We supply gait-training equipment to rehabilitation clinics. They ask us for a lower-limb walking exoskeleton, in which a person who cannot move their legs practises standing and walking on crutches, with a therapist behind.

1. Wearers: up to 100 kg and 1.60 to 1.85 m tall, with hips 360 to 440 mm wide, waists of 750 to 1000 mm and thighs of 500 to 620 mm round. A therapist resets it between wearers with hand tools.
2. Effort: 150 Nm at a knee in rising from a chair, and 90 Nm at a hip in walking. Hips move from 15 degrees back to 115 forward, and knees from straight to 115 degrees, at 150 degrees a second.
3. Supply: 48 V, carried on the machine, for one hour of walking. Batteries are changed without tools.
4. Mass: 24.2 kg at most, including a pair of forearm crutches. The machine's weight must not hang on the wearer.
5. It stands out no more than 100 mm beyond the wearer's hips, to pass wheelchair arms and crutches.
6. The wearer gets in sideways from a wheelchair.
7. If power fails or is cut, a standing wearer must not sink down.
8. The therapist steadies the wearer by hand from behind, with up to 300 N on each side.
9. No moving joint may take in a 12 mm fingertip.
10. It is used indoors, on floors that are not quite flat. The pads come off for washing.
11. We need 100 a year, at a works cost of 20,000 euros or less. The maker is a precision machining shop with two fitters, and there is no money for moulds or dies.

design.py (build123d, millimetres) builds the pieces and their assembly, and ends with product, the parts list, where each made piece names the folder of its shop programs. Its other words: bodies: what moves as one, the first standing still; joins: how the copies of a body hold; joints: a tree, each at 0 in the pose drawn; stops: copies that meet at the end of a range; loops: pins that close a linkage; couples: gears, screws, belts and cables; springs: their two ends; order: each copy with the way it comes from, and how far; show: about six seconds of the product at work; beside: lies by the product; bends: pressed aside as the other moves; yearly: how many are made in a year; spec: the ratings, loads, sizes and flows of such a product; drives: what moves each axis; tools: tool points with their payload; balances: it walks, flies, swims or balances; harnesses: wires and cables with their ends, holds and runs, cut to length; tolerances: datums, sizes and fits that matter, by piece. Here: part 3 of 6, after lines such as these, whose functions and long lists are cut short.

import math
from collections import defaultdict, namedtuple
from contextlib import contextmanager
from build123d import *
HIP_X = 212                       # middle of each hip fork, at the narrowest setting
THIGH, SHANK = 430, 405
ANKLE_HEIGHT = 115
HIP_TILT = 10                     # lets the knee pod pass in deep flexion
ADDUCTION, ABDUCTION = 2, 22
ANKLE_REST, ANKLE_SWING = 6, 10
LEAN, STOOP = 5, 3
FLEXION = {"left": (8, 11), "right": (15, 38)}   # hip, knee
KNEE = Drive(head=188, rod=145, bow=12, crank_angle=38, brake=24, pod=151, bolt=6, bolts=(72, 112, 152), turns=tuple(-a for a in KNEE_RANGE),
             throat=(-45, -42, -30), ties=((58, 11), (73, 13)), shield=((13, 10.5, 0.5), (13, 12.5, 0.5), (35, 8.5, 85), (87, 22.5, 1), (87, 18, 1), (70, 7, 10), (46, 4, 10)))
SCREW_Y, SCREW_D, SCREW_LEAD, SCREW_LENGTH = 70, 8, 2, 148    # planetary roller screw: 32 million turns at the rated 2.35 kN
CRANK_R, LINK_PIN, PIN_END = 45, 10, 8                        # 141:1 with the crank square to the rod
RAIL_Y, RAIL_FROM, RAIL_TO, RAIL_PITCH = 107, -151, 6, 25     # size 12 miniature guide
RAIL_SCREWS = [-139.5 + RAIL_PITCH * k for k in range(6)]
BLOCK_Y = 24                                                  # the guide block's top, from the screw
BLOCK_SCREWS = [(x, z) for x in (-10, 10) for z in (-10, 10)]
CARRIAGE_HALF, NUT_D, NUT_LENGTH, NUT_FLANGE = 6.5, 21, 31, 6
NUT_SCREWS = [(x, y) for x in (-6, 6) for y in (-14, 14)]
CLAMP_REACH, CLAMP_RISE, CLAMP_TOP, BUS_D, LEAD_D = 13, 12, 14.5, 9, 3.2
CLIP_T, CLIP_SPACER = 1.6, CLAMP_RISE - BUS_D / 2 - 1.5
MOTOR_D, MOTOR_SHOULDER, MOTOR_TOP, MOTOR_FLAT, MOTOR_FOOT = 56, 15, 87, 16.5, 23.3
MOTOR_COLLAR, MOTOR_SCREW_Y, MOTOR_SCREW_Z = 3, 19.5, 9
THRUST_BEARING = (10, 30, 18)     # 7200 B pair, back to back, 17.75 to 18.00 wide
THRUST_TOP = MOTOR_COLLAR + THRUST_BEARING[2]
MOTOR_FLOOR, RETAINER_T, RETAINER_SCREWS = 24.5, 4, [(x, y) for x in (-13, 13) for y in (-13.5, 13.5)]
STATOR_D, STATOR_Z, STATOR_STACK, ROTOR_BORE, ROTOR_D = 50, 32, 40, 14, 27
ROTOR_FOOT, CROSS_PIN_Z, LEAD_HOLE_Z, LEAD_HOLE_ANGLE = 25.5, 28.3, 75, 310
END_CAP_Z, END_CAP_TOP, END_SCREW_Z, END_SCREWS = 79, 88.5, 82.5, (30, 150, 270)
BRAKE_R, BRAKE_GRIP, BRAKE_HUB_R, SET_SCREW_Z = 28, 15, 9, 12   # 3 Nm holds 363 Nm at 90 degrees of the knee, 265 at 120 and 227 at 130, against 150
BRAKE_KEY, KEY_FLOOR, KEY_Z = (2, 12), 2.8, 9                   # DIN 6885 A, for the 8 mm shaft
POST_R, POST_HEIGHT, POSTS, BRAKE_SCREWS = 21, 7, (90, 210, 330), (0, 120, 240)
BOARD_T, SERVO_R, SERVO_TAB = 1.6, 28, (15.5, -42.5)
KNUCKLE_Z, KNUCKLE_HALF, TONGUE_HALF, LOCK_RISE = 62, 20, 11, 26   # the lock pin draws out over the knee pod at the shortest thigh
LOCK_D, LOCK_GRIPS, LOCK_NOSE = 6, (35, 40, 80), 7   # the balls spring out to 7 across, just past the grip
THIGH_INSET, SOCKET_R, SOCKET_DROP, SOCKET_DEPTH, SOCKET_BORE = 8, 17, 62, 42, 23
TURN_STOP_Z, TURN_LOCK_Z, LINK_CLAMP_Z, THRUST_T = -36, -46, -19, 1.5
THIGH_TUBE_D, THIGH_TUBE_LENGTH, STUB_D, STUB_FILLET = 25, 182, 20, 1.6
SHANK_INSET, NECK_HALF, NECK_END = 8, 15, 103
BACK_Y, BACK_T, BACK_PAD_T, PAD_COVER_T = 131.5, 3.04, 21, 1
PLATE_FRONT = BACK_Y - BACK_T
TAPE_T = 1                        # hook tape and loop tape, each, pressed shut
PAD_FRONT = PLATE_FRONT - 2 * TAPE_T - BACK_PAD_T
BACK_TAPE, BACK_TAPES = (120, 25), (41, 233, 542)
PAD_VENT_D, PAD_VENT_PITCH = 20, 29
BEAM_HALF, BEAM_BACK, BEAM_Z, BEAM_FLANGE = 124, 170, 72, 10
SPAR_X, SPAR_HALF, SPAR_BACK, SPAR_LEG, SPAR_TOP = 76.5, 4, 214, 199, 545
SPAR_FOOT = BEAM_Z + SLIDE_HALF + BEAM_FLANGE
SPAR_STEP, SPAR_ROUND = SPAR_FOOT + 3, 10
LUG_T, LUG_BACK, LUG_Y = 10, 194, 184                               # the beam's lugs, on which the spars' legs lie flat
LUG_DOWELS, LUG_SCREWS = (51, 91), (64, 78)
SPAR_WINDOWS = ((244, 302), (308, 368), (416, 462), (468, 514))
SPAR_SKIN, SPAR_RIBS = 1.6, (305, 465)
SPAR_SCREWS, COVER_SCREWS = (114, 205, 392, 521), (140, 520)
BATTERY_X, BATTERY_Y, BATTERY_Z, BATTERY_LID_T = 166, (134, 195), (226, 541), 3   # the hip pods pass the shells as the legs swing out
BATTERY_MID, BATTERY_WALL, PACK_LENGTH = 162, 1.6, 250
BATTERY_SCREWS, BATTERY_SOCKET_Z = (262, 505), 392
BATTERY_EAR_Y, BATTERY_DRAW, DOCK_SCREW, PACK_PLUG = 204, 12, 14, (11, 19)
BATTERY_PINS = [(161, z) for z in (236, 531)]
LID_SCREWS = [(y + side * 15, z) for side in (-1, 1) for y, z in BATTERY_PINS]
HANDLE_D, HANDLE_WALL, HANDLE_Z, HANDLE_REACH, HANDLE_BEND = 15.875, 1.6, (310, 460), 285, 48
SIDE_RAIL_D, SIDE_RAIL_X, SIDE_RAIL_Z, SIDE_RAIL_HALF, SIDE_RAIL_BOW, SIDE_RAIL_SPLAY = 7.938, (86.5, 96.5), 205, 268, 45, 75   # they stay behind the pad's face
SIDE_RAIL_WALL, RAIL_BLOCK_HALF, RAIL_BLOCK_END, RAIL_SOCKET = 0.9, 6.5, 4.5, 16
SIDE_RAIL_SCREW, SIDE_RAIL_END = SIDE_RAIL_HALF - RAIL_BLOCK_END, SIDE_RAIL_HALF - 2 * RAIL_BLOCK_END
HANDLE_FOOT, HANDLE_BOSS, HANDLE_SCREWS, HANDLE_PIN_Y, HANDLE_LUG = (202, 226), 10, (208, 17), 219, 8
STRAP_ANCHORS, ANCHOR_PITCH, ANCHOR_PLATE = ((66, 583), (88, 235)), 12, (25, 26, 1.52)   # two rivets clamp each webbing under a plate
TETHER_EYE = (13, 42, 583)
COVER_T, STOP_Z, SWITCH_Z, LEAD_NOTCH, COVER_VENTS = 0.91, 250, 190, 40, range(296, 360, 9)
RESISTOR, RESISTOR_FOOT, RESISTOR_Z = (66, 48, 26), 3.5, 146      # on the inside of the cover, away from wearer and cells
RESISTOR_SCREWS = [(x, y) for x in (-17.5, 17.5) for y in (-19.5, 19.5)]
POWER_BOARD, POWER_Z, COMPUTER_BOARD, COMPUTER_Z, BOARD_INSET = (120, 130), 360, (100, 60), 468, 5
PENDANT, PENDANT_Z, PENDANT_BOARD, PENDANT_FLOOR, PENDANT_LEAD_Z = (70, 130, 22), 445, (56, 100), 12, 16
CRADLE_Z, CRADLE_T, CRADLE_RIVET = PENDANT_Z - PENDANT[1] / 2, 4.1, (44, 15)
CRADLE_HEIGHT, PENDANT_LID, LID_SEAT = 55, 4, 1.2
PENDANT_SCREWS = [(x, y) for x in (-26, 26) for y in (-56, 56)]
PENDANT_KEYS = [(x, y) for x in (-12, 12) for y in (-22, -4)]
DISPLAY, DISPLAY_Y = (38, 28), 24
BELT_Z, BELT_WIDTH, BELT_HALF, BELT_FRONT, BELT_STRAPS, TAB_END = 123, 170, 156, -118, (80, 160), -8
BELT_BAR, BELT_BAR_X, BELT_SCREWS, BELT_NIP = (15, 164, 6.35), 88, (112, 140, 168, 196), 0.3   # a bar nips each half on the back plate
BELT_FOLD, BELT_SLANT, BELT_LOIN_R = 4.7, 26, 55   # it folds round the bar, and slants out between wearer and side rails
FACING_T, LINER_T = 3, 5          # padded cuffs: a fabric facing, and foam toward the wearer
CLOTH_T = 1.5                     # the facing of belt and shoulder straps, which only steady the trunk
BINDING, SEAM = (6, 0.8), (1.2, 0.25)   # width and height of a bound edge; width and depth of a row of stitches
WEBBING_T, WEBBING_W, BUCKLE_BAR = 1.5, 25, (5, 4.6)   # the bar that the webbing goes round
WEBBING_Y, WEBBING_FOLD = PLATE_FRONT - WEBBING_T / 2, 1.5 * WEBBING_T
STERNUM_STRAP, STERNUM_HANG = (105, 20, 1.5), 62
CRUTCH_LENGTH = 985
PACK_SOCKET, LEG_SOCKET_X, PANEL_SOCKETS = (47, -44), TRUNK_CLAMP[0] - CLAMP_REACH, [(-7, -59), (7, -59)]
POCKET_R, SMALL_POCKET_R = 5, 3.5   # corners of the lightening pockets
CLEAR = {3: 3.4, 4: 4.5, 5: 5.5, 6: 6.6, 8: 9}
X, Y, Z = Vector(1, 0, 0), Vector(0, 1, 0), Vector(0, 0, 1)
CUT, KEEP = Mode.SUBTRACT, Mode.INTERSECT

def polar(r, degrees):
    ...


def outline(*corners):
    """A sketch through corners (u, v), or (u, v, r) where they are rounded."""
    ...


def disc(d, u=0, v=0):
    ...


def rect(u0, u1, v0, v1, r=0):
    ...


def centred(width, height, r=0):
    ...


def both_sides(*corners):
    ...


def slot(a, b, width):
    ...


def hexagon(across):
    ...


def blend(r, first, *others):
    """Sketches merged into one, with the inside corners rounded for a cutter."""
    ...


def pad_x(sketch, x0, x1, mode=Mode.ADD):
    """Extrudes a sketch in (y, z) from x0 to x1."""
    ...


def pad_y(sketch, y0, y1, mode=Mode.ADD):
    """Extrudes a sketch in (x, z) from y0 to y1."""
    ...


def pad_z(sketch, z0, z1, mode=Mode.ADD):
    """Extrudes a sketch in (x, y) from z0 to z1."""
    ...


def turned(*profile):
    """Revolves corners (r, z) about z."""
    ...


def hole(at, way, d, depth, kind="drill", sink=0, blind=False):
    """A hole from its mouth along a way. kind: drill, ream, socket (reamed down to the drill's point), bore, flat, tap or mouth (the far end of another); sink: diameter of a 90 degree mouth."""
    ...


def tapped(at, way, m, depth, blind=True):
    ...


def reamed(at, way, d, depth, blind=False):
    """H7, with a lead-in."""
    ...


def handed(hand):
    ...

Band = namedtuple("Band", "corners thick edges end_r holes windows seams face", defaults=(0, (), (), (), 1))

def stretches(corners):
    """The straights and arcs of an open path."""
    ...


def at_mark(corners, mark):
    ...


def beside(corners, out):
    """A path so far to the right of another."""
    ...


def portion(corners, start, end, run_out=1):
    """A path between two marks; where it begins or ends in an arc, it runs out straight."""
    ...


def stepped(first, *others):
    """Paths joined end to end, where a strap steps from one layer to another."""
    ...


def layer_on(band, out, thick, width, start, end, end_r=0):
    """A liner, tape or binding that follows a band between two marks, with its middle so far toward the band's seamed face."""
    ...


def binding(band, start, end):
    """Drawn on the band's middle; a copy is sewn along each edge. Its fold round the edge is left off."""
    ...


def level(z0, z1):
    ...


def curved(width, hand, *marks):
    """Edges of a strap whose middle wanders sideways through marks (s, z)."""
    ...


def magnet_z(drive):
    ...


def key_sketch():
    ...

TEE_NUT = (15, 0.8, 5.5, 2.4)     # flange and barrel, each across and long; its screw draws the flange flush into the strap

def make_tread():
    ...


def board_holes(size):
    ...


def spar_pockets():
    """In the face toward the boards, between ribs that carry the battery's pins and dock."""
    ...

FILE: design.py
def make_spar(hand):
    """A side wall of the computer case; it stiffens the back plate and carries a battery and a handle.
    The hip's torque enters its leg through two 8 mm dowels: 75 MPa of shear, if they take all of 150 Nm. Walking puts 48 MPa on the leg's root."""
    with BuildPart() as part:
        pad_x(outline((BACK_Y, SPAR_FOOT + 2), (BEAM_BACK + 2, SPAR_FOOT + 2, 6), (BEAM_BACK + 2, 40, 10), (SPAR_LEG, 40, 12), (SPAR_LEG, SPAR_STEP, 3.5),
                      (SPAR_BACK, SPAR_STEP, SPAR_ROUND), (SPAR_BACK, SPAR_TOP, SPAR_ROUND), (BACK_Y, SPAR_TOP)), -SPAR_HALF, SPAR_HALF)
        pad_x(rect(140, 190, 124, 174, 14), -SPAR_HALF, SPAR_HALF, CUT)
        for pocket in (spar_pockets(), rect(193, SPAR_BACK - 4, COVER_SCREWS[0] + 4, 177, POCKET_R)):
            pad_x(pocket, SPAR_SKIN - SPAR_HALF, SPAR_HALF, CUT)
        for z0, z1 in SPAR_WINDOWS:   # the battery's lid closes these
            pad_x(rect(BATTERY_Y[0] + 4, BATTERY_Y[1] - 1, z0, z1, 8), -SPAR_HALF, SPAR_HALF, CUT)
        for p in LID_SCREWS:   # room for the heads of the battery's lid screws
            hole((SPAR_HALF, *p), -X, 8, 2 * SPAR_HALF)
        for p in BATTERY_PINS:
            reamed((SPAR_HALF, *p), -X, 5.98, 2 * SPAR_HALF)
        pad_x(Pos(BATTERY_MID, BATTERY_SOCKET_Z) * centred(PACK_PLUG[0] + 2, PACK_PLUG[1] + 2, 3), -SPAR_HALF, SPAR_HALF, CUT)
        for side in (-1, 1):
            tapped((SPAR_HALF, BATTERY_MID, BATTERY_SOCKET_Z + side * DOCK_SCREW), -X, 3, 2 * SPAR_HALF, False)
        for z in BATTERY_SCREWS:
            hole((SPAR_HALF, BATTERY_EAR_Y, z), -X, 5.4, 2 * SPAR_HALF)
        for z in HANDLE_Z:
            for side in (-1, 1):
                tapped((SPAR_HALF, HANDLE_SCREWS[0], z + side * HANDLE_SCREWS[1]), -X, 5, 2 * SPAR_HALF, False)
        for z in SPAR_SCREWS:
            tapped((0, BACK_Y, z), Y, 4, 12)
        for z in COVER_SCREWS:
            tapped((0, SPAR_BACK, z), -Y, 4, 8)
        for z in LUG_DOWELS:   # finished through spar and lug together, once the two are screwed up
            reamed((SPAR_HALF, LUG_Y, z), -X, 8, 2 * SPAR_HALF)
        for z in LUG_SCREWS:
            hole((SPAR_HALF, LUG_Y, z), -X, CLEAR[6], 2 * SPAR_HALF)
        handed(-hand)
    return part.part


def case_cover():
    """Drawn in (y, z): it lies on the spars' edges and is notched for their legs.."""
    half, r = SPAR_X + SPAR_HALF, SPAR_ROUND + COVER_T / 2
    top, back, low = SPAR_TOP + COVER_T / 2, SPAR_BACK + COVER_T / 2, SPAR_STEP - COVER_T / 2
    down = lambda z: SPAR_TOP - SPAR_ROUND - z
    holes = [(2, down(z), x, CLEAR[4]) for x in (-SPAR_X, SPAR_X) for z in COVER_SCREWS]
    holes += [(2, down(CRADLE_Z + CRADLE_RIVET[1]), side * CRADLE_RIVET[0], 4.2) for side in (-1, 1)] + [(2, down(STOP_Z), 0, 16.3)]
    holes += [(2, down(RESISTOR_Z + z), x, CLEAR[4]) for x, z in RESISTOR_SCREWS]
    windows = [(2, down(SWITCH_Z) - 6.45, down(SWITCH_Z) + 6.45, -9.6, 9.6, 0), (0, -5, CLAMP_RISE + 5, LEAD_NOTCH - 4.5, LEAD_NOTCH + 4.5, 4)]
    windows += [(4, 1, 50, side * (SPAR_X - SPAR_HALF - 0.4), side * (half + 5), 2) for side in (-1, 1)]
    windows += [(2, down(z) - 1.5, down(z) + 1.5, side * 20, side * 58, 1.4) for side in (-1, 1) for z in COVER_VENTS]
    return Band([(BACK_Y + 0.3, top), (back, top, r), (back, low, r), (BEAM_BACK - 5, low)], COVER_T, level(-half, half), 2, holes, windows)


def make_cradle():
    """Holds the hand controller; y = 0 is its seat, and z = 0 lies on the cover."""
    half, front = PENDANT[0] / 2 + 0.4, CRADLE_T + PENDANT[2] + PENDANT_LID + 0.6
    pocket = lambda y, flare: Plane.XZ.offset(-y) * rect(-half - flare, half + flare, CRADLE_T - flare, front + flare)
    with BuildPart() as part:
        pad_z(rect(-CRADLE_RIVET[0] - 6, CRADLE_RIVET[0] + 6, -3, 32, 6), 0, CRADLE_T)
        pad_y(rect(-half - 2.6, half + 2.6, 0, front + 2.6, 2), -3, CRADLE_HEIGHT)
        loft([pocket(0, 0), pocket(CRADLE_HEIGHT - 5, 0), pocket(CRADLE_HEIGHT, 1.4)], ruled=True, mode=CUT)
        pad_y(rect(-22, 22, CRADLE_T, front + 3), -3, CRADLE_HEIGHT, CUT)
        for side in (-1, 1):
            hole((side * CRADLE_RIVET[0], CRADLE_RIVET[1], CRADLE_T), -Z, 4.2, CRADLE_T)
    return part.part


def battery_sketch(inset):
    """Seen from the front."""
    x, (low, high) = SPAR_X + SPAR_HALF + BATTERY_LID_T, BATTERY_Z
    return outline((x, low + inset / 3), (BATTERY_X - inset, low + inset / 3, 38 - inset), (BATTERY_X - inset, high - inset / 3, 6), (x, high - inset / 3))


def pin_way(y, z, d):
    return disc(d, y, z) if z > BATTERY_SOCKET_Z else slot((y, z - 0.7), (y, z + 0.7), d)


def make_battery_shell(hand):
    x, (front, back) = SPAR_X + SPAR_HALF + BATTERY_LID_T, BATTERY_Y
    with BuildPart() as part:
        loft([Plane.XZ.offset(-y) * battery_sketch(inset) for y, inset in ((front, 10), (front + 10, 0), (back - 24, 0), (back, 16))], ruled=True)
        low, high, side = BATTERY_Z[0] + BATTERY_WALL, BATTERY_Z[1] - BATTERY_WALL, BATTERY_X - BATTERY_WALL
        room = lambda y, inset: Plane.XZ.offset(-y) * outline((x, low + inset / 3), (side - inset, low + inset / 3, 36 - inset),
                                                              (side - inset, high - inset / 3, 4), (x, high - inset / 3))
        loft([room(front + BATTERY_WALL, 9), room(front + 11, 0), room(back - 25, 0), room(back - BATTERY_WALL, 15)], ruled=True, mode=CUT)
        for y, z in LID_SCREWS:
            pad_x(slot((y, z), (y, z + math.copysign(5 if y < BATTERY_MID else 3.5, z - BATTERY_SOCKET_Z)), 8), x, x + 14)
            hole((x, y, z), X, 2.3, 12)
        for y, z in BATTERY_PINS:   # the upper pin carries the pack, the lower one runs in a slot
            pad_x(slot((y, z), (y, z + math.copysign(3.5, z - BATTERY_SOCKET_Z)), 11), x, x + 14)
            pad_x(pin_way(y, z, 6.4), x, x + 12, CUT)
        handed(hand)
    return part.part


def make_battery_lid():
    """Drawn flat: x is the depth and y the height. The spar's guide pins pass it, and its ears are screwed to the spar."""
    (front, back), (low, high) = BATTERY_Y, BATTERY_Z
    with BuildPart() as part:
        pad_z(rect(front, back, low, high, 6), 0, BATTERY_LID_T)
        for z in BATTERY_SCREWS:
            pad_z(rect(back - 10, BATTERY_EAR_Y + 9, z - 18, z + 18, 6), 0, BATTERY_LID_T)
            tapped((BATTERY_EAR_Y, z, BATTERY_LID_T), -Z, 4, BATTERY_LID_T, False)   # keeps the waisted thumb screw captive
        for p in BATTERY_PINS:
            pad_z(pin_way(*p, 7.5), 0, BATTERY_LID_T, CUT)
        pad_z(Pos(BATTERY_MID, BATTERY_SOCKET_Z) * centred(PACK_PLUG[0] + 0.4, PACK_PLUG[1] + 0.4, 1), 0, BATTERY_LID_T, CUT)
        for p in LID_SCREWS:
            pad_z(disc(3.2, *p), 0, BATTERY_LID_T, CUT)
    return part.part


HANDLE_PATH = [(HANDLE_FOOT[0], HANDLE_Z[0]), (HANDLE_REACH, HANDLE_Z[0], HANDLE_BEND), (HANDLE_REACH, HANDLE_Z[1], HANDLE_BEND), (HANDLE_FOOT[0], HANDLE_Z[1])]
SIDE_RAIL_PATH = [(0, -SIDE_RAIL_END), (0, 58 - SIDE_RAIL_HALF, 90), (SIDE_RAIL_BOW, 168 - SIDE_RAIL_HALF, 90),
                  (SIDE_RAIL_BOW, SIDE_RAIL_HALF - 168, 90), (0, SIDE_RAIL_HALF - 58, 90), (0, SIDE_RAIL_END)]


def bent_rod(corners, d, wall=0):
    for stretch in stretches(corners):
        section = Plane(stretch.start, x_dir=Z, z_dir=stretch.heading) * ((disc(d) - disc(d - 2 * wall)).face() if wall else disc(d))
        if stretch.turn:
            centre = stretch.start + Z.cross(stretch.heading) * (stretch.length / stretch.turn)
            revolve(section, Axis(centre, Z * stretch.turn), abs(math.degrees(stretch.turn)))
        else:
            extrude(section, stretch.length)


def make_handle():
    with BuildPart() as part:
        bent_rod(HANDLE_PATH, HANDLE_D, HANDLE_WALL)
        for z in HANDLE_Z:
            hole((HANDLE_PIN_Y, z, HANDLE_D / 2), -Z, 4.1, HANDLE_D)
    return part.part


def make_handle_socket():
    """x = 0 lies on the spar."""
    (front, back), (y, z), boss = HANDLE_FOOT, HANDLE_SCREWS, HANDLE_BOSS
    with BuildPart() as part:
        pad_x(blend(5, rect(front, 2 * y - front, -z - 6, z + 6, 5), rect(front + 1, back, -boss, boss, 1)), 0, 2 * boss)
        for side in (-1, 1):
            pad_x(rect(front, back, side * boss, side * 30), HANDLE_LUG, 2 * boss, CUT)
            hole((HANDLE_LUG, y, side * z), -X, CLEAR[5], HANDLE_LUG)
        reamed((boss, back, 0), -Y, 15.98, back - front)
        reamed((2 * boss, HANDLE_PIN_Y, 0), -X, 3.98, 2 * boss)
    return part.part


def make_rail_block():
    """Takes the ends of a pair of side rails; y = 0 lies on the back plate, and z = 0 is its screws."""
    half, pitch, mouth = RAIL_BLOCK_HALF, SIDE_RAIL_X[1] - SIDE_RAIL_X[0], RAIL_BLOCK_END + RAIL_SOCKET
    with BuildPart() as part:
        pad_z(rect(-pitch / 2 - half, pitch / 2 + half, -2 * half, 0, 2), -RAIL_BLOCK_END, mouth)
        for x in (-pitch / 2, pitch / 2):
            hole((x, -half, mouth), -Z, 8.1, RAIL_SOCKET, "flat", 9)
            tapped((x, 0, 0), -Y, 4, 2 * half, False)
    return part.part


def make_side_rail():
    with BuildPart() as part:
        bent_rod(SIDE_RAIL_PATH, SIDE_RAIL_D, SIDE_RAIL_WALL)
    return part.part


def make_board(size, pegs=()):
    with BuildPart() as part:
        pad_z(centred(*size, 3), 0, BOARD_T)
        for p in board_holes(size):
            hole((*p, BOARD_T), -Z, 3.2, BOARD_T)
        for p in pegs:
            hole((*p, BOARD_T), -Z, 3, BOARD_T)
    return part.part


def make_power_board():
    return make_board(POWER_BOARD, [(side * LEG_SOCKET_X, 4.7 - POWER_BOARD[1] / 2) for side in (-1, 1)])

def make_pendant_shell():
    width, height, depth = PENDANT
    with BuildPart() as part:
        pad_z(centred(width, height, 10), 0, depth)
        fillet(part.faces().sort_by(Axis.Z)[0].edges(), 3)
        pad_z(centred(width - 4, height - 4, 8), 2, depth, CUT)
        for x, y in PENDANT_SCREWS:
            pad_z(slot((x, y), (x * 1.3, y * 1.14), 8) & centred(width - 2, height - 2, 9), 2, depth)
            hole((x, y, depth), -Z, 2.3, 11)
        for p in board_holes(PENDANT_BOARD):
            pad_z(disc(7, *p), 2, PENDANT_FLOOR)
            hole((*p, PENDANT_FLOOR), -Z, 2.3, 10)
        pad_y(slot((0, PENDANT_LEAD_Z), (0, depth + 5), 6.2), -height / 2, 2 - height / 2, CUT)
    return part.part


def make_pendant_lid():
    with BuildPart() as part:
        pad_z(centred(*PENDANT[:2], 10), 0, PENDANT_LID)
        chamfer(part.faces().sort_by(Axis.Z)[-1].edges(), 1.5)
        pad_z(Pos(0, DISPLAY_Y) * centred(DISPLAY[0] - 4, DISPLAY[1] - 6, 2), 0, PENDANT_LID, CUT)
        for p in PENDANT_KEYS:
            hole((*p, PENDANT_LID), -Z, 10.6, PENDANT_LID)
        for p in PENDANT_SCREWS:   # the heads lie 0.4 under the face
            hole((*p, PENDANT_LID), -Z, 6.2, PENDANT_LID - LID_SEAT, "flat")
            hole((*p, PENDANT_LID), -Z, 3.2, PENDANT_LID)
    return part.part


# ---------------------------------------------------------------- the trunk's pads and straps
def back_pad_sketch(inset):
    return both_sides((79 - inset, inset - 70, 12 - inset), (79 - inset, 20 - inset / 2, 10), (66 - inset, 34 - inset / 2, 10),
                      (66 - inset, 252 + inset / 2, 10), (79 - inset, 270 + inset / 2, 10), (79 - inset, 566 - inset, 14 - inset))


def make_pad_blank():
    with BuildPart() as part:
        pad_z(back_pad_sketch(PAD_COVER_T), 0, BACK_PAD_T - PAD_COVER_T)
    return part.part


def make_back_pad():
    blank = make_pad_blank()
    with BuildPart() as part:
        add(blank)
        rows = [z for z in range(-44, 520, PAD_VENT_PITCH) if all(abs(z - tape) > PAD_VENT_D for tape in BACK_TAPES)]
        pad_z(Sketch([disc(PAD_VENT_D, (k - 1.5) * PAD_VENT_PITCH, z) for k in range(4) for z in rows]), 0, BACK_PAD_T, CUT)   # air holes under the cover
    return part.part


def make_back_pad_cover():
    with BuildPart() as part:
        pad_z(back_pad_sketch(0), 0, BACK_PAD_T)
        fillet(part.faces().sort_by(Axis.Z)[-1].edges(), PAD_COVER_T)
        pad_z(back_pad_sketch(PAD_COVER_T), 0, BACK_PAD_T - PAD_COVER_T, CUT)
    return part.part


def make_back_pad_yoke():
    with BuildPart() as part:
        pad_z(rect(-78, 78, 524, 552, 1), 0, PAD_COVER_T)
    return part.part


def make_back_pad_tape():
    with BuildPart() as part:
        pad_z(centred(*BACK_TAPE), 0, 2 * TAPE_T)
    return part.part


def make_belt_bar():
    """y is the height, from the belt's middle."""
    with BuildPart() as part:
        pad_z(centred(*BELT_BAR[:2], 6), 0, BELT_BAR[2])
        for z in BELT_SCREWS:
            tapped((0, z - BELT_Z, BELT_BAR[2]), -Z, 4, BELT_BAR[2], False)
    return part.part


def make_strap_plate():
    with BuildPart() as part:
        pad_z(centred(*ANCHOR_PLATE[:2], 4) - [disc(4.2, 0, side * ANCHOR_PITCH / 2) for side in (-1, 1)], 0, ANCHOR_PLATE[2])
    return part.part


def make_sternum_strap():
    length, width, thick = STERNUM_STRAP
    with BuildPart() as part:
        pad_z(rect(0, length, -width / 2, width / 2, 1), 0, thick)
    return part.part


def waist(out):
    """The belt's two front corners, so far outside its middle."""
    return [(side * (BELT_HALF + out), BELT_FRONT - out, 118 + out) for side in (-1, 1)]


def belt_facing(hand):
    """Drawn as the right half; the left one is turned over. The left ends in the middle; the right steps in there, and runs on under it."""
    out, slant, pitch = LINER_T / 2, math.radians(BELT_SLANT), CLOTH_T + LINER_T + TAPE_T
    back, fold = PLATE_FRONT - CLOTH_T / 2, BELT_BAR_X - BELT_BAR[0] / 2 - BELT_FOLD / math.tan(slant / 2)
    side, front = BELT_HALF + out, BELT_FRONT - out
    ends = [(-0.5, front)] if hand > 0 else [(-24, front, 15), (-4, front + pitch, 15), waist(out - pitch)[1], (side - pitch, 8)]
    corners = [(-BELT_BAR_X - 10, back), (-fold, back, BELT_FOLD), (-side, back - (side - fold) * math.tan(slant), BELT_LOIN_R), waist(out)[0], *ends]
    return Band(corners, CLOTH_T, level(-BELT_WIDTH / 2, BELT_WIDTH / 2), 6, [(0, 10, hand * (BELT_Z - z), CLEAR[4]) for z in BELT_SCREWS], face=-1)


BELT_ENDS = {1: 7, -1: 13}        # the mark of each half's end


def belt_liner(hand):
    return layer_on(belt_facing(hand), -(CLOTH_T + LINER_T) / 2, LINER_T, BELT_WIDTH, 2, BELT_ENDS[hand], 6)


def belt_binding(hand):
    return binding(belt_facing(hand), 2, BELT_ENDS[hand] - (0.15 if hand > 0 else 0.75))


def round_belt(out, start, end):
    """Corners along the right half between two marks, so far outside the belt's middle."""
    return beside(portion(belt_facing(-1).corners, start, end), out - LINER_T / 2)


def belt_tape(layer, width, start, end):
    """So many layers of tape out from the right half."""
    return Band(round_belt((CLOTH_T + LINER_T) / 2 + (layer + 0.5) * TAPE_T, start, end), TAPE_T, level(-width / 2, width / 2))


# Each belt strap is sewn to the left half alone. The hook tape at its end grips anywhere on the loop tape that runs the length of the right half,
# so the belt closes, padded all round, on waists of 700 to 1080 mm; it is drawn at 880.
# The tab, sewn to the right half alone, is then drawn tight by its plain end, and pressed down on the strap's end.
# It has no ring or buckle, which the thigh cuffs would press on the wearer.
STRAP_OUT = (CLOTH_T + LINER_T) / 2 + 1
TAB_OUT = STRAP_OUT + 4 * TAPE_T + 2
BELT_GRIP, TAB_ROOT = (5.44, 6.9), 2.92   # marks: the two ends of the strap's tapes, and where the long tapes begin
BELT_STRAP = Band([*round_belt(STRAP_OUT + 2 * TAPE_T, BELT_GRIP[0], 6.5)[:2], (8, BELT_FRONT - STRAP_OUT - 2 * TAPE_T, 6), (16, BELT_FRONT - STRAP_OUT, 6),
                   waist(STRAP_OUT)[1], (BELT_HALF + STRAP_OUT, 40)], 2, level(-25, 25))


BELT_TAB = Band([*stepped(round_belt(STRAP_OUT, 2.1, 2.74), round_belt(STRAP_OUT + 2 * TAPE_T, 2.88, 4.6), round_belt(TAB_OUT, 4.85, 6.5))[:-1],
                 (TAB_END, BELT_FRONT - TAB_OUT)], 2, level(-19, 19), 4)
BELT_TAPES = [belt_tape(0, 50, TAB_ROOT, 12.5), belt_tape(1, 50, *BELT_GRIP)]
TAB_TAPES = [belt_tape(4, 38, *BELT_GRIP), layer_on(BELT_TAB, (BELT_TAB.thick + TAPE_T) / 2, TAPE_T, 38, 4.5, 12.35)]
LOOP_BACK = BACK_Y + WEBBING_T / 2
LOOP_FOLDS = [(side * (TETHER_EYE[1] - 2.5), y, WEBBING_FOLD) for side, y in ((1, LOOP_BACK), (1, WEBBING_Y), (-1, WEBBING_Y), (-1, LOOP_BACK + 1.9))]
CARRY_LOOP = Band([(-15, LOOP_BACK), *LOOP_FOLDS, (15, LOOP_FOLDS[-1][1])], WEBBING_T, level(TETHER_EYE[2] - 5, TETHER_EYE[2] + 5))   # its ends are lapped and sewn
SACRAL_PAD = Band([(-158, 52), (-108, PAD_FRONT - LINER_T / 2, 70), (108, PAD_FRONT - LINER_T / 2, 70), (158, 52)], LINER_T, level(-72, -2), 22,
                  seams=(1.3, 2.02, 2.98, 3.7), face=-1)
SACRAL_BINDING = binding(SACRAL_PAD, 0.55, 4.45)
SHOULDER_TOP, CHEST_Y, CHEST_R, STRAP_END = 557, -89, 95, (-49, 272)   # the facing's outside, and the middle of its end
SLEEVE_ARC, PIPING = (94, 150), (7, 3)


def shoulder_edges(width, hand, depth=CLOTH_T / 2):
    return curved(width, hand, (0, 50), (198 - 1.6 * depth, 100), (386 - 3.1 * depth, 138), (538 - 3.6 * depth, 160))


def shoulder_layer(hand, depth, thick):
    """Drawn in (y, z), so far under the facing's outside; its width lies along the torso's x."""
    way = (Vector(*STRAP_END) - Vector(CHEST_Y + CLOTH_T / 2, 350)).normalized()
    end = Vector(*STRAP_END) + Z.cross(way) * (depth - CLOTH_T / 2)
    bend = end + way * ((CHEST_Y + depth - end.X) / way.X)
    return Band([(PAD_FRONT - depth, 430), (PAD_FRONT - depth, SHOULDER_TOP - depth, 65 - depth), (bend.X, SHOULDER_TOP - depth, CHEST_R - depth),
                 (bend.X, bend.Y, 155 - depth), (end.X, end.Y)], thick, shoulder_edges(58, hand, depth), 16)


def shoulder_strap(hand):
    return shoulder_layer(hand, CLOTH_T / 2, CLOTH_T)._replace(seams=(6.18,), face=-1)


def shoulder_binding(hand):
    return binding(shoulder_strap(hand), 1.2, 6.7)


def shoulder_pad(hand):
    return shoulder_layer(hand, CLOTH_T + LINER_T / 2, LINER_T)


def shoulder_trim(hand, width, thick, start, end, more=()):
    """Lies on the shoulder strap's front bend between two angles, and may run on through more corners."""
    r, centre, bend = CHEST_R + thick / 2, Vector(CHEST_Y + CHEST_R, SHOULDER_TOP - CHEST_R), stretches(shoulder_strap(hand).corners)[3]
    at = lambda angle, on: tuple(centre + Vector(*polar(r, angle)) + Vector(*polar(on, angle + 90)))[:2]
    edges, before = shoulder_edges(width, hand), bend.s + bend.length * (start - 90) / 90 - 1
    return Band([at(start, -1), (*at(start, r * math.tan(math.radians(end - start) / 2)), r), *(more or [at(end, 1)])], thick, lambda s, p: edges(before + s, p))


def shoulder_sleeve(hand):
    return shoulder_trim(hand, 44, 1, *SLEEVE_ARC)


def shoulder_piping(hand):
    """The cord rail on which the sternum strap slides."""
    *_, bend, end = shoulder_layer(hand, -PIPING[1] / 2, PIPING[1]).corners
    return shoulder_trim(hand, *PIPING, SLEEVE_ARC[1] + 1.5, 180, [bend, ((bend[0] + end[0]) / 2, (bend[1] + end[1]) / 2)])


def buckle_seats():
    """Under the middle bar of the lifter's and of the shoulder strap's buckle, in (y, z, x), and the way to its thumb tab."""
    way = stretches(shoulder_strap(1).corners)[-1].heading
    return (Vector(20, SHOULDER_TOP, 96), X), (Vector(*STRAP_END, 161) - way * 26 + way.cross(Z) * (CLOTH_T / 2), way)


def adjuster(hand, k, lead, tail, slope):
    """Webbing from its anchor through the lead's corners, under its buckle, round the middle bar and back out as a tail to pull."""
    (x, z), (seat, way), (bar, high) = STRAP_ANCHORS[k], buckle_seats()[k], BUCKLE_BAR
    up, reach, gap = Z.cross(way) * (1 - 2 * k), (bar + WEBBING_T) / 2 + 0.1, WEBBING_T + 0.1
    on = lambda s, h: tuple(seat + way * s + up * (WEBBING_T / 2 + h))[:2]
    loop = [(*on(s, h), WEBBING_FOLD) for s, h in ((-reach, 0), (-reach, gap + high + 0.1), (reach, gap + high + 0.1), (reach, gap))]
    end = ANCHOR_PLATE[1] / 2 + 2

    def edges(s, p):
        middle = hand * min(seat.Z, x + max(0, PLATE_FRONT - 14 - p.X) * slope)
        return middle - WEBBING_W / 2, middle + WEBBING_W / 2
    return Band([(WEBBING_Y, z + end * (2 * k - 1)), *lead(on), *loop, *tail(on, gap)], WEBBING_T, edges, 3,
                [(0, end + side * ANCHOR_PITCH / 2, hand * x, 4.2) for side in (-1, 1)])


def lifter_webbing(hand):
    """From the back plate's ear to the top of the shoulder strap."""
    return adjuster(hand, 0, lambda on: [(WEBBING_Y, STRAP_ANCHORS[0][1] + 26, 6), (*on(35, 0), 30)],
                    lambda on, gap: [(*on(26, gap), 4), on(44, gap + 11)], 0.65)


def shoulder_webbing(hand):
    """From the back plate's lug, under the arm, to the end of the shoulder strap."""
    return adjuster(hand, 1, lambda on: [(WEBBING_Y, 214, 6), (58, 219, 200), (*on(84, 0), 40)], lambda on, gap: [on(52, gap)], 0.65)


# ================================================================ bought parts
def make_screw(kind, d, length):
    head, key = {"ISO4762": ({3: 5.5, 4: 7, 5: 8.5, 6: 10, 8: 13}, {3: 2.5, 4: 3, 5: 4, 6: 5, 8: 6}),
                 "ISO7380": ({3: 5.7, 4: 7.6, 5: 9.5, 6: 10.5}, {3: 2, 4: 2.5, 5: 3, 6: 4}),
                 "ISO10642": ({d: 2.24 * d}, {3: 2, 4: 2.5, 5: 3, 6: 4, 8: 5})}[kind]
    r, big = d / 2, head[d] / 2
    top, shape = {"ISO4762": (d, [(r, 0), (big, 0), (big, 0.9 * d), (0.9 * big, d)]),
                  "ISO7380": (0.55 * d, [(r, 0), (big, 0), (big, 0.1 * d), (0.8 * big, 0.33 * d), (0.45 * big, 0.55 * d)]),
                  "ISO10642": (0, [(r, r - big), (big, 0)])}[kind]
    with BuildPart() as part:
        turned((0, -length), (0.78 * r, -length), (r, 0.11 * d - length), *shape, (0, top))
        pad_z(hexagon(key[d]), top - 0.4 * d, top, CUT)
    return part.part


def make_set_screw():
    with BuildPart() as part:
        turned((0, -4), (1.15, -4), (1.5, -3.65), (1.5, 0), (0, 0))
        pad_z(hexagon(1.5), -1.5, 0, CUT)
    return part.part


def make_ball_end_screw(d, length):
    """Goes through the ankle pivot's arm, to set preload and rest angle; z = 0 is the ball's centre."""
    r, top = d / 2, length - d / 2
    with BuildPart() as part:
        turned((0, -r), (r, -r, r), (r, top - 0.8), (r - 0.8, top), (0, top))
        pad_z(hexagon(r), top - r, top, CUT)
    return part.part


def make_tapping_screw():
    with BuildPart() as part:
        turned((0, -9.5), (0.3, -9.5), (1.45, -7.2), (1.45, 0), (2.75, 0), (2.75, 1.4), (1.8, 2.4), (0, 2.4))
        pad_z(centred(2.8, 0.6) + centred(0.6, 2.8), 1.2, 2.4, CUT)
    return part.part


def make_rivet(grip):
    with BuildPart() as part:
        turned((0, -grip - 2.4), (2.5, -grip - 2.4, 3), (3.5, -grip), (2, -grip), (2, 0), (3.5, 0), (2.5, 2.4, 3), (0, 2.4))
    return part.part


def make_thin_nut():
    with BuildPart() as part:
        pad_z(hexagon(13) - disc(8), 0, 4)
    return part.part


def make_dowel(d, length):
    r, lead = d / 2, min(0.1 * d, 0.6)
    with BuildPart() as part:
        turned((0, 0), (r - lead, 0), (r, lead), (r, length - lead), (r - lead, length), (0, length))
    return part.part


def make_sleeve(bore, d, length):
    """A bush, washer, magnet, bearing ring or standoff."""
    with BuildPart() as part:   # wrapped bushes are sold oversize for an H7 bore, and standoffs have a clinching knurl; drawn nominal
        turned((bore / 2, 0), (d / 2, 0), (d / 2, length), (bore / 2, length))
    return part.part


def make_inner_ring(size):
    return make_sleeve(size[0], size[0] + 0.32 * (size[1] - size[0]), size[2])


def make_outer_ring(size):
    return make_sleeve(size[0] + 0.32 * (size[1] - size[0]) + 0.5, size[1], size[2])


def make_flanged_bush():
    with BuildPart() as part:
        turned((STUB_D / 2, -10), (SOCKET_BORE / 2, -10), (SOCKET_BORE / 2, 0), (15, 0), (15, THRUST_T), (STUB_D / 2, THRUST_T, STUB_FILLET + 0.1))
    return part.part


def make_roller_screw():
    r, journal = SCREW_D / 2, THRUST_BEARING[0] / 2
    with BuildPart() as part:
        turned((0, -SCREW_LENGTH), (r, -SCREW_LENGTH), (r, -3), (7.5, -3), (7.5, MOTOR_COLLAR), (journal, MOTOR_COLLAR), (journal, ROTOR_FOOT),
               (4, ROTOR_FOOT), (4, 43.5), (3.5, 44), (0, 44))
        pad_z(centred(20, 20) - centred(13, 20), -3, 1.5, CUT)   # a spanner holds it here against the locknut
        hole((0, -4, CROSS_PIN_Z), Y, 3, 8)
    return part.part


def make_roller_nut():
    top = CARRIAGE_HALF + NUT_FLANGE
    with BuildPart() as part:
        pad_z(centred(NUT_D + 0.4, 36, 4), CARRIAGE_HALF, top)
        pad_z(disc(NUT_D), top - NUT_LENGTH, CARRIAGE_HALF)
        pad_z(disc(SCREW_D + 0.1), top - NUT_LENGTH, top, CUT)
        for p in NUT_SCREWS:
            hole((*p, top), -Z, 4, NUT_FLANGE)
    return part.part


def make_locknut():
    with BuildPart() as part:
        turned((5, 0), (6.75, 0), (9, 1.3), (9, 4), (5, 4))
        for a in range(0, 360, 90):
            pad_z(Rot(0, 0, a) * rect(7.3, 10, -1.5, 1.5), 0, 4, CUT)
    return part.part


def make_guide_rail():
    with BuildPart() as part:
        pad_z(rect(-6, 6, RAIL_Y - 8, RAIL_Y) - [disc(2, x, RAIL_Y - 5.5) for x in (-6, 6)], RAIL_FROM, RAIL_TO)
        for z in RAIL_SCREWS:
            hole((0, RAIL_Y, z), -Y, 3, 6.5)
    return part.part


def make_guide_block():
    base = RAIL_Y - SCREW_Y
    with BuildPart() as part:
        pad_z(rect(-13.5, 13.5, BLOCK_Y, BLOCK_Y + 10), -22.5, 22.5)
        pad_z(rect(-6.05, 6.05, base - 8.05, base) - [disc(1.9, x, base - 5.5) for x in (-6, 6)], -23, 23, CUT)
        for x, z in BLOCK_SCREWS:
            hole((x, BLOCK_Y, z), Y, 3, 4)
    return part.part


def make_stator():
    r, top = STATOR_D / 2 - 0.02, STATOR_Z + STATOR_STACK
    with BuildPart() as part:
        turned((14, STATOR_Z), (15, STATOR_Z), (15, STATOR_Z - 6, 3), (23, STATOR_Z - 6, 3), (23, STATOR_Z), (r, STATOR_Z), (r, top), (23, top),
               (23, top + 6, 1), (15, top + 6, 3), (15, top), (14, top))
    return part.part


def make_brake():
    with BuildPart() as part:
        turned((5.5, 0), (BRAKE_R, 0), (BRAKE_R, KNEE.brake), (5.5, KNEE.brake), (5.5, 16), (10, 16), (10, 9), (18.5, 9), (18.5, 2), (5.5, 2))
        hole((0, -BRAKE_R, SET_SCREW_Z), Y, 4, BRAKE_R - BRAKE_HUB_R)
        for a in BRAKE_SCREWS:
            hole((*polar(POST_R, a), KNEE.brake), -Z, 6, KNEE.brake - BRAKE_GRIP)
            hole((*polar(POST_R, a), KNEE.brake), -Z, CLEAR[3], KNEE.brake)
        for a in POSTS:
            hole((*polar(POST_R, a), KNEE.brake), -Z, 3, 7)
    return part.part


def make_brake_disc():
    """The keyed hub with its two friction discs; the set screw bears on the key."""
    half = BRAKE_KEY[0] / 2 + 0.01
    with BuildPart() as part:
        turned((4, 2.2), (18, 2.2), (18, 8.5), (BRAKE_HUB_R, 8.5), (BRAKE_HUB_R, 15.8), (4, 15.8))
        pad_z(rect(-half, half, -5, 0), 0, 16, CUT)
        hole((0, -BRAKE_HUB_R, SET_SCREW_Z), Y, 3, 6)
    return part.part


def make_brake_key():
    with BuildPart() as part:
        pad_y(key_sketch(), -KEY_FLOOR - BRAKE_KEY[0], -KEY_FLOOR)
    return part.part


def make_post():
    with BuildPart() as part:
        pad_z(hexagon(5), 0, POST_HEIGHT)
        pad_z(disc(3), -5, 0)
        hole((0, 0, POST_HEIGHT), -Z, 3, 5.5)
    return part.part


def make_lock_pin(grip):
    tip, r = -grip - LOCK_NOSE, LOCK_D / 2 - 0.02
    with BuildPart() as part:   # its sprung ball is left undrawn
        turned((0, tip), (r - 0.8, tip), (r, tip + 1), (r, 0), (5, 0), (5, 3), (8, 4), (8, 7.5, 2), (0, 7.5))
    return part.part


def make_thumb_screw():
    with BuildPart() as part:
        turned((0, -15), (1.6, -15), (2, -14.6), (2, -9), (1.45, -8.4), (1.45, 0), (4.5, 0), (4.5, 6), (7, 7), (7, 13.5), (6.5, 14), (0, 14))
    return part.part


def make_nylon_nut():
    with BuildPart() as part:
        pad_z(hexagon(7) - disc(4), 0, 3.5)
        pad_z(disc(6.8) - disc(4), 3.5, 5)
    return part.part


def make_p_clip(reach, wall):
    """It opens at its foot, and is wrapped round the finished cable."""
    rise = BUS_D / 2 + wall
    with BuildPart() as part:
        pad_y(rect(-4.5, reach, 0, CLIP_T) + disc(2 * rise, reach, rise), -4.5, 4.5)
        pad_y(disc(BUS_D, reach, rise), -5, 5, CUT)
        hole((0, 0, CLIP_T), -Z, CLEAR[4], CLIP_T)
    return part.part


def make_battery_pack():
    """x is measured from the lid; the socket stands through it."""
    with BuildPart() as part:
        pad_z(rect(0, 68, -20, 20, 6), -PACK_LENGTH / 2, PACK_LENGTH / 2)
        pad_x(centred(*PACK_PLUG, 1) - centred(8.4, 15.7), -8, 0)
        pad_x(Sketch([disc(4.2, 0, z) for z in (-3.6, 3.6)]), -7.5, 0)
    return part.part


def make_battery_dock():
    """x = 0 lies on the spar's inner face; its contact block floats by 0.5 mm in the flange."""
    reach = 2 * SPAR_HALF + BATTERY_LID_T - 0.3
    with BuildPart() as part:
        pad_x(centred(16, 2 * DOCK_SCREW + 8, 3) - [disc(CLEAR[3], 0, side * DOCK_SCREW) for side in (-1, 1)], -3, 0)
        pad_x(centred(8.2, 15.5), -8, reach)
        pad_x(Sketch([disc(4.2, 0, z) for z in (-3.6, 3.6)]), 2, reach, CUT)
    return part.part


def make_tee_nut():
    """z = 0 is the end of its barrel, which bears on the brace."""
    flange, thick, barrel, length = TEE_NUT
    with BuildPart() as part:
        turned((2, -length - thick), (flange / 2, -length - thick, 0.5), (flange / 2, -length), (barrel / 2, -length), (barrel / 2, 0), (2, 0))
    return part.part


def make_press_nut():
    with BuildPart() as part:
        turned((2, -2.2), (2.7, -2.2), (2.7, 0), (4, 0), (4, 3), (2, 3))
    return part.part


def make_braking_resistor():
    length, width, height = RESISTOR
    with BuildPart() as part:
        pad_z(centred(length, width) - [disc(CLEAR[4], *p) for p in RESISTOR_SCREWS], 0, RESISTOR_FOOT)
        pad_x(rect(-13, 13, 0, height, 3), -length / 2, length / 2)
        for y in (-8, -4, 0, 4, 8):
            pad_x(rect(y - 1, y + 1, height - 2.5, height), -length / 2, length / 2, CUT)
    return part.part


def make_stop_button():
    with BuildPart() as part:
        turned((0, -28), (7.9, -28), (7.9, -12), (8, -12), (8, 0), (11, 0), (11, 5), (7, 5), (7, 11), (15, 12), (15, 20, 6), (0, 20))
    return part.part


def make_panel_nut():
    with BuildPart() as part:
        pad_z(disc(22) - disc(16), 0, 4)
    return part.part


def make_rocker_switch():
    with BuildPart() as part:
        pad_z(centred(7.8, 4.8), -17.1, -11)
        pad_z(centred(19, 12.7), -11, 0)
        pad_z(centred(21, 15), 0, 2)
        pad_y(outline((-8.3, 2), (8.3, 2), (8.3, 5.1), (-8.3, 3)), -5, 5)
    return part.part


def make_grommet():
    """z = 0 is the outside of the wall."""
    with BuildPart() as part:
        turned((LEAD_D / 2, -3.5), (4.5, -3.5), (4.5, -2), (3, -2), (3, 0), (4.5, 0), (2.6, 12), (LEAD_D / 2, 12))
    return part.part


def make_keypad():
    """Four keys on a thin web; its rim is held between board and lid."""
    with BuildPart() as part:
        pad_z(rect(-24, 24, -33, 7, 4), PENDANT_FLOOR + BOARD_T - PENDANT[2], 0)
        pad_z(rect(-22, 22, -31, 5, 2), -10, -0.9, CUT)
        for p in PENDANT_KEYS:
            pad_z(disc(10, *p), 0, PENDANT_LID + 1)
            pad_z(disc(4, *p), -3.2, -0.9)
    return part.part


def make_display():
    with BuildPart() as part:
        pad_z(centred(*DISPLAY, 1), 0, PENDANT[2] - PENDANT_FLOOR - BOARD_T)
    return part.part


def make_ladder_buckle():
    """Sewn on by its flange; the origin lies under its middle bar, and x points to its thumb tab."""
    (bar, high), half, gap = BUCKLE_BAR, WEBBING_W / 2 + 0.5, WEBBING_T + 0.1
    with BuildPart() as part:
        pad_z(outline((-14, -16, 3), (24, -16, 10), (24, 16, 10), (-14, 16, 3)), 0, 7)
        pad_y(outline((-15, 2), (-6, 2), (-6, 0), (25, 0), (25, 2 * gap), (6, 2 * gap, 1), (6, 7), (-15, 7)), -half, half, CUT)
        pad_y(rect(-bar / 2, bar / 2, gap, gap + high, WEBBING_T), -half, half)
    return part.part


def make_sternum_slider():
    with BuildPart() as part:
        pad_z(rect(-6, 16, -12, 12, 3), 0, 5)
        pad_z(centred(PIPING[0] + 0.1, 26), 0, PIPING[1], CUT)
    return part.part


def make_side_release(plug):
    with BuildPart() as part:
        pad_z(rect(-10, 8 if plug else 30, -13, 13, 3), 0, 8)
        for side in (-1, 1):
            if plug:
                pad_z(outline((8, side * 8), (28, side * 6, 1), (20, side * 12.5, 1), (15, side * 12.5), (15, side * 10.5), (8, side * 10.5)), 1.5, 6.5)
            else:
                pad_z(disc(16, 13, side * 17), 0, 8, CUT)
        pad_z(rect(8, 26, -1.5, 1.5) if plug else rect(2, 30, -11, 11), 1.5, 6.5, Mode.ADD if plug else CUT)
    return part.part


def make_ratchet_buckle():
    with BuildPart() as part:
        pad_y(outline((-16, 0), (16, 0), (16, 10, 2), (26, 14, 1), (25, 17, 1), (-16, 13, 4)), -15, 15)
        pad_z(centred(40, 22), 6, 8, CUT)
        pad_z(rect(-11, 11, -10, 10, 1), 3, 20, CUT)
        for side in (-1, 1):
            hole((side * ANCHOR_PITCH / 2, 0, 3), -Z, 4.2, 3)
    return part.part


def make_crutch():
    """Stands on its tip along z; the grip points to -y."""
    elbow = Plane((0, 0, CRUTCH_LENGTH), x_dir=X, z_dir=(0, *polar(1, 68)))
    with BuildPart() as part:
        turned((0, 0), (24, 0, 4), (25, 16), (19, 30), (17, 66), (9.5, 76), (9.5, 400), (14, 402), (14, 432), (11, 434), (11, 610), (15, 612), (15, 642),
               (12.5, 644), (12.5, CRUTCH_LENGTH - 40), (17, CRUTCH_LENGTH - 30), (17, CRUTCH_LENGTH + 18, 10), (0, CRUTCH_LENGTH + 18))
        revolve(Plane((0, 0, CRUTCH_LENGTH - 4), x_dir=X, z_dir=-Z) * outline((0, 0), (13, 0), (13, 22), (18, 70, 150), (16, 112), (20, 118), (20, 128, 6), (0, 128)),
                Axis((0, 0, CRUTCH_LENGTH - 4), Y))
        extrude(elbow * disc(22), 235)
        extrude(elbow.offset(180) * (disc(104, 0, -59) - disc(94, 0, -59) - rect(-16, 16, -120, -60)), 70)
    return part.part


# ================================================================ frames of the links
Leg = namedtuple("Leg", "hip crank link knee shank foot")
HANDS = {"left": 1, "right": -1}


def leg_frames(torso, side):
    hand, (hip, knee) = HANDS[side], FLEXION[side]
    pivot = torso * Pos(hand * HIP_X, 0, 0)
    crank = pivot * Rot(-hip, 0, 0)
    link = crank * Pos(0, 0, -KNUCKLE_Z) * Rot(0, hand * ADDUCTION, 0)
    thigh = link * Pos(-hand * THIGH_INSET, 0, KNUCKLE_Z - THIGH)
    shank = thigh * Rot(knee, 0, 0) * Pos(-hand * SHANK_INSET, 0, 0)
    return Leg(pivot * Rot(-HIP_TILT, 0, 0), crank, link, thigh, shank, shank * Pos(0, 0, -SHANK) * Rot(-ANKLE_REST, 0, 0))


def point(frame, *p):
    return [round(c, 4) for c in (frame * Pos(*(p or (0, 0, 0)))).position]


def direction(frame, v):
    return [round(c, 7) for c in (frame * Pos(Vector(v).normalized())).position - frame.position]


def aim(p, z, x=None):
    """A place at p whose z axis points along z."""
    return Location(Plane(p, x_dir=x, z_dir=z))


def standing_torso():
    torso = Rot(0, LEAN, 0) * Pos(0, 0, THIGH + SHANK + ANKLE_HEIGHT) * Rot(STOOP, 0, 0)
    tread = leg_frames(torso, "left").foot * Pos(0, 0, -ANKLE_HEIGHT) * make_tread()
    return Pos(0, 0, -tread.bounding_box().min.Z) * torso


TORSO = standing_torso()
LEGS = {side: leg_frames(TORSO, side) for side in HANDS}

# ================================================================ placing, joining and order of assembly
PLACES, BODIES, STEPS = defaultdict(list), defaultdict(list, torso=[]), [[]]
JOINS, JOINTS, STOPS, LOOPS, COUPLES, SPRINGS, BENDS, DRIVES = [], [], [], [], [], [], [], []
FITTED = defaultdict(dict)        # the copies that the wiring ends on or is held by


def place_of(copy):
    piece, _, number = copy.rpartition("-")
    return PLACES[piece][int(number) - 1]


def unit(members, way=Z, travel=30):
    """Puts (piece, place, body) members in one step, from a way in the first one's own frame."""
    names = []
    for piece, place, body in members:
        PLACES[piece].append(place)
        names.append(f"{piece}-{len(PLACES[piece])}")
        BODIES[body].append(names[-1])
    STEPS[-1].append({"put": names, **({"from": direction(members[0][1], way), "travel": travel} if STEPS[-1] else {})})
    return names


def put(piece, place, body, way=Z, travel=30, **joins):
    copy, = unit([(piece, place, body)], way, travel)
    join(copy, **joins)
    return copy


def wrap_on(piece, place, body, how="threaded", **joins):
    """Webbing is threaded before it is made fast."""
    copy = put(piece, place, body, **joins)
    STEPS[-1][-1] = {"put": [copy], "in_place": how}
    return copy


def comes_by(frame, *moves):
    """The last step's way in, as straight moves from its place outward."""
    STEPS[-1][-1] = {"put": STEPS[-1][-1]["put"], "path": [[round(c * move.length, 4) for c in direction(frame, move)] for move in moves]}


def join(copy, **joins):
    JOINS.extend([copy, other, how] for how, others in joins.items() for other in ([others] if isinstance(others, str) else others))


def screws(piece, frame, points, out, body, travel=30):
    """Machine screws go in with medium threadlocker, but for the pinch and width screws, which are reset for each wearer."""
    return unit([(piece, frame * aim(p, out), body) for p in points], travel=travel)


@contextmanager
def group(name, frame, way, travel):
    """What is built aside, and then put in from a way."""
    STEPS.append([])
    yield
    steps = STEPS.pop()
    STEPS[-1] += [{"group": name, "steps": steps}, {"put": ["@" + name], **({"from": direction(frame, way), "travel": travel} if STEPS[-1] else {})}]


def joint(name, kind, on, moves, frame, axis, travel=None, **more):
    JOINTS.append({"name": name, "type": kind, "on": on, "moves": moves, "at": point(frame), "axis": direction(frame, axis),
                   **({"range": [round(v, 2) for v in travel]} if travel else {}), **more})


def stops(*pairs):
    """The copies that meet at the two ends of the last joint."""
    STOPS.extend({"joint": JOINTS[-1]["name"], "at": at, "between": list(pair)} for at, pair in zip(JOINTS[-1]["range"], pairs * 2))


def locked(side):
    """The settings of a leg, which stay as they are while it walks."""
    return {f"{side} {setting}": 0 for setting in ("hip width", "entry hinge", "abduction", "thigh rotation", "thigh length")}


def raised(side):
    """Lengths and ankles are set and tried with the foot off the floor and the entry hinge pinned shut."""
    return {f"{side} hip": 55 - FLEXION[side][0], f"{side} knee": 55 - FLEXION[side][1], f"{side} entry hinge": 0}


def unloaded(side):
    return {"left hip": 20, "left knee": 22} if side == "left" else {}


def lock_pin(name, place, on, grip=LOCK_GRIPS[1]):
    """A ball lock pin that is pulled to free a joint."""
    out = grip + LOCK_NOSE + 2
    put(f"Lock pin {grip}", place, name, travel=out)
    joint(name, "slide", on, name, place, Z, (0, out), comes_out=True)
    return {name: out}


def peels_off(tape, place, body, way, pad, seat):
    """Every pad comes off for washing: the loop half of its tape is stuck to it, and the hook half to its seat. The two halves are drawn as one."""
    put(tape, place, body, way, 10, glue=[pad, seat])


def bind(piece, band, copy, body):
    """A binding along each edge of a band."""
    low, high = band.edges(*at_mark(band.corners, 0)[:2])
    for way in (-1, 1):
        put(piece, place_of(copy) * Pos(0, 0, way * (high - low - BINDING[0]) / 2), body, Z * way, 10, sew=copy)


def cable_clamp(piece, place, body):
    clamp = put(piece, place, body, travel=20)
    if body == "torso":   # the back plate is too thin to tap
        screws("Countersunk screw M4x25", place, [(0, 0, -BACK_T)], -Z, body)
        screws("Nylon nut M4", place, [(0, 0, CLAMP_TOP)], Z, body)
    else:
        screws("Button screw M4x20", place, [(0, 0, CLAMP_TOP)], Z, body, 22)
    return clamp


def bus_clamp(place, body):
    """A P-clip on a spacer; it stays open until its cable is laid."""
    put("Clamp spacer", place, body, travel=10)
    return put("Bus clamp", place * Pos(0, 0, CLIP_SPACER), body, travel=10)


def close_clamp(clamp, body):
    if body == "torso":
        screws("Countersunk screw M4x16", place_of(clamp), [(0, 0, -CLIP_SPACER - BACK_T)], -Z, body)
    screws("Nylon nut M4" if body == "torso" else "Button screw M4x14", place_of(clamp), [(0, 0, CLIP_T)], Z, body, 16)


def carriage_z(drive, turn):
    y, z = polar(CRANK_R, drive.crank_angle + turn)
    return z + math.sqrt(drive.rod ** 2 - (SCREW_Y - y) ** 2)

def build_motor(name, drive, motor, carriage, fixed):
    rotor, fitted = f"{name} rotor", FITTED[name]
    housing = put("Motor housing", motor, fixed)
    put("Cable bush 7", motor * aim((*polar(STATOR_D / 2, LEAD_HOLE_ANGLE), LEAD_HOLE_Z), (*polar(1, LEAD_HOLE_ANGLE), 0)), fixed, glue=housing)
    fitted["stator"] = put("Stator", motor, fixed, Z, 95, glue=housing)
    with group(f"{name} spindle", motor, -Z, 120):   # locknut and cross pin are fitted in the open, on the bench
        screw, nut = unit([("Roller screw", motor, rotor), ("Roller nut", carriage, f"{name} carriage")])
        seat = motor * Pos(0, 0, MOTOR_COLLAR)
        put("Bearing retainer", seat * Rot(180, 0, 0), fixed, -Z, 50)
        unit([("Thrust bearing outer", seat, fixed), ("Thrust bearing inner", seat, rotor)], Z, 50)
        put("Bearing shim", motor * Pos(0, 0, THRUST_TOP), fixed)
        put("Locknut", motor * Pos(0, 0, THRUST_TOP), rotor)
        with group(f"{name} rotor", motor, Z, 30):
            shaft = put("Rotor shaft", motor, rotor)
            magnets = put("Rotor", motor * Pos(0, 0, STATOR_Z - 1), rotor, Z, 90, glue=shaft)
            put("Sensor magnet", motor * Pos(0, 0, magnet_z(drive)), rotor, glue=shaft)
        put("Dowel 3x18", motor * aim((0, 9, CROSS_PIN_Z), -Y), rotor, press=shaft)
    for way in (-1, 1):   # they come in from the side, over the nut
        screws("Countersunk screw M4x12", motor, [(x, y, MOTOR_COLLAR - RETAINER_T) for x, y in RETAINER_SCREWS if x * way > 0], -Z, fixed)
        comes_by(motor, Z * -12.1, X * (way * 25))
    COUPLES.append({"follows": rotor, "drive": f"{name} carriage", "ratio": -360 / SCREW_LEAD, "between": [screw, nut], "unit": True})
    with group(f"{name} end cap", motor, Z, 40):
        cap = put("Motor end cap", motor, fixed)
        seat = motor * Pos(0, 0, END_CAP_Z)
        outer, inner = unit([("Tail bearing outer", seat, fixed), ("Tail bearing inner", seat, rotor)], -Z, 10)
    join(outer, press=cap)
    join(inner, press=shaft)
    for a in END_SCREWS:
        screws("Countersunk screw M3x10", motor, [(*polar(MOTOR_D / 2, a), END_SCREW_Z)], (*polar(1, a), 0), fixed)
    deck = motor * Pos(0, 0, END_CAP_TOP)
    if drive.brake:
        put("Brake key", deck, rotor, -Y, 10)
        fitted["brake"], _ = unit([("Brake body", deck, fixed), ("Brake disc", deck, rotor)])
        screws("Set screw M3x4", deck, [(0, -KEY_FLOOR - BRAKE_KEY[0] - 4, SET_SCREW_Z)], -Y, rotor)
        screws("Cap screw M3x20", deck, [(*polar(POST_R, a), BRAKE_GRIP) for a in BRAKE_SCREWS], Z, fixed)
    screws("Board post", deck, [(*polar(POST_R, a), drive.brake) for a in POSTS], Z, fixed)
    deck *= Pos(0, 0, drive.brake + POST_HEIGHT)
    fitted["board"] = put("Servo board", deck, fixed)
    screws("Button screw M3x6", deck, [(*polar(POST_R, a), BOARD_T) for a in POSTS], Z, fixed)
    fitted["housing"] = housing
    # 2.35 kN on the screw gives 86 to 109 Nm over the middle of the range, and 54 to 87 Nm at its ends; the controller limits the peak; one figure
    DRIVES.append({"joint": name, "by": [fitted["stator"], magnets], "rated": 90, "peak": 150, "speed": 150, "brake": bool(drive.brake)})
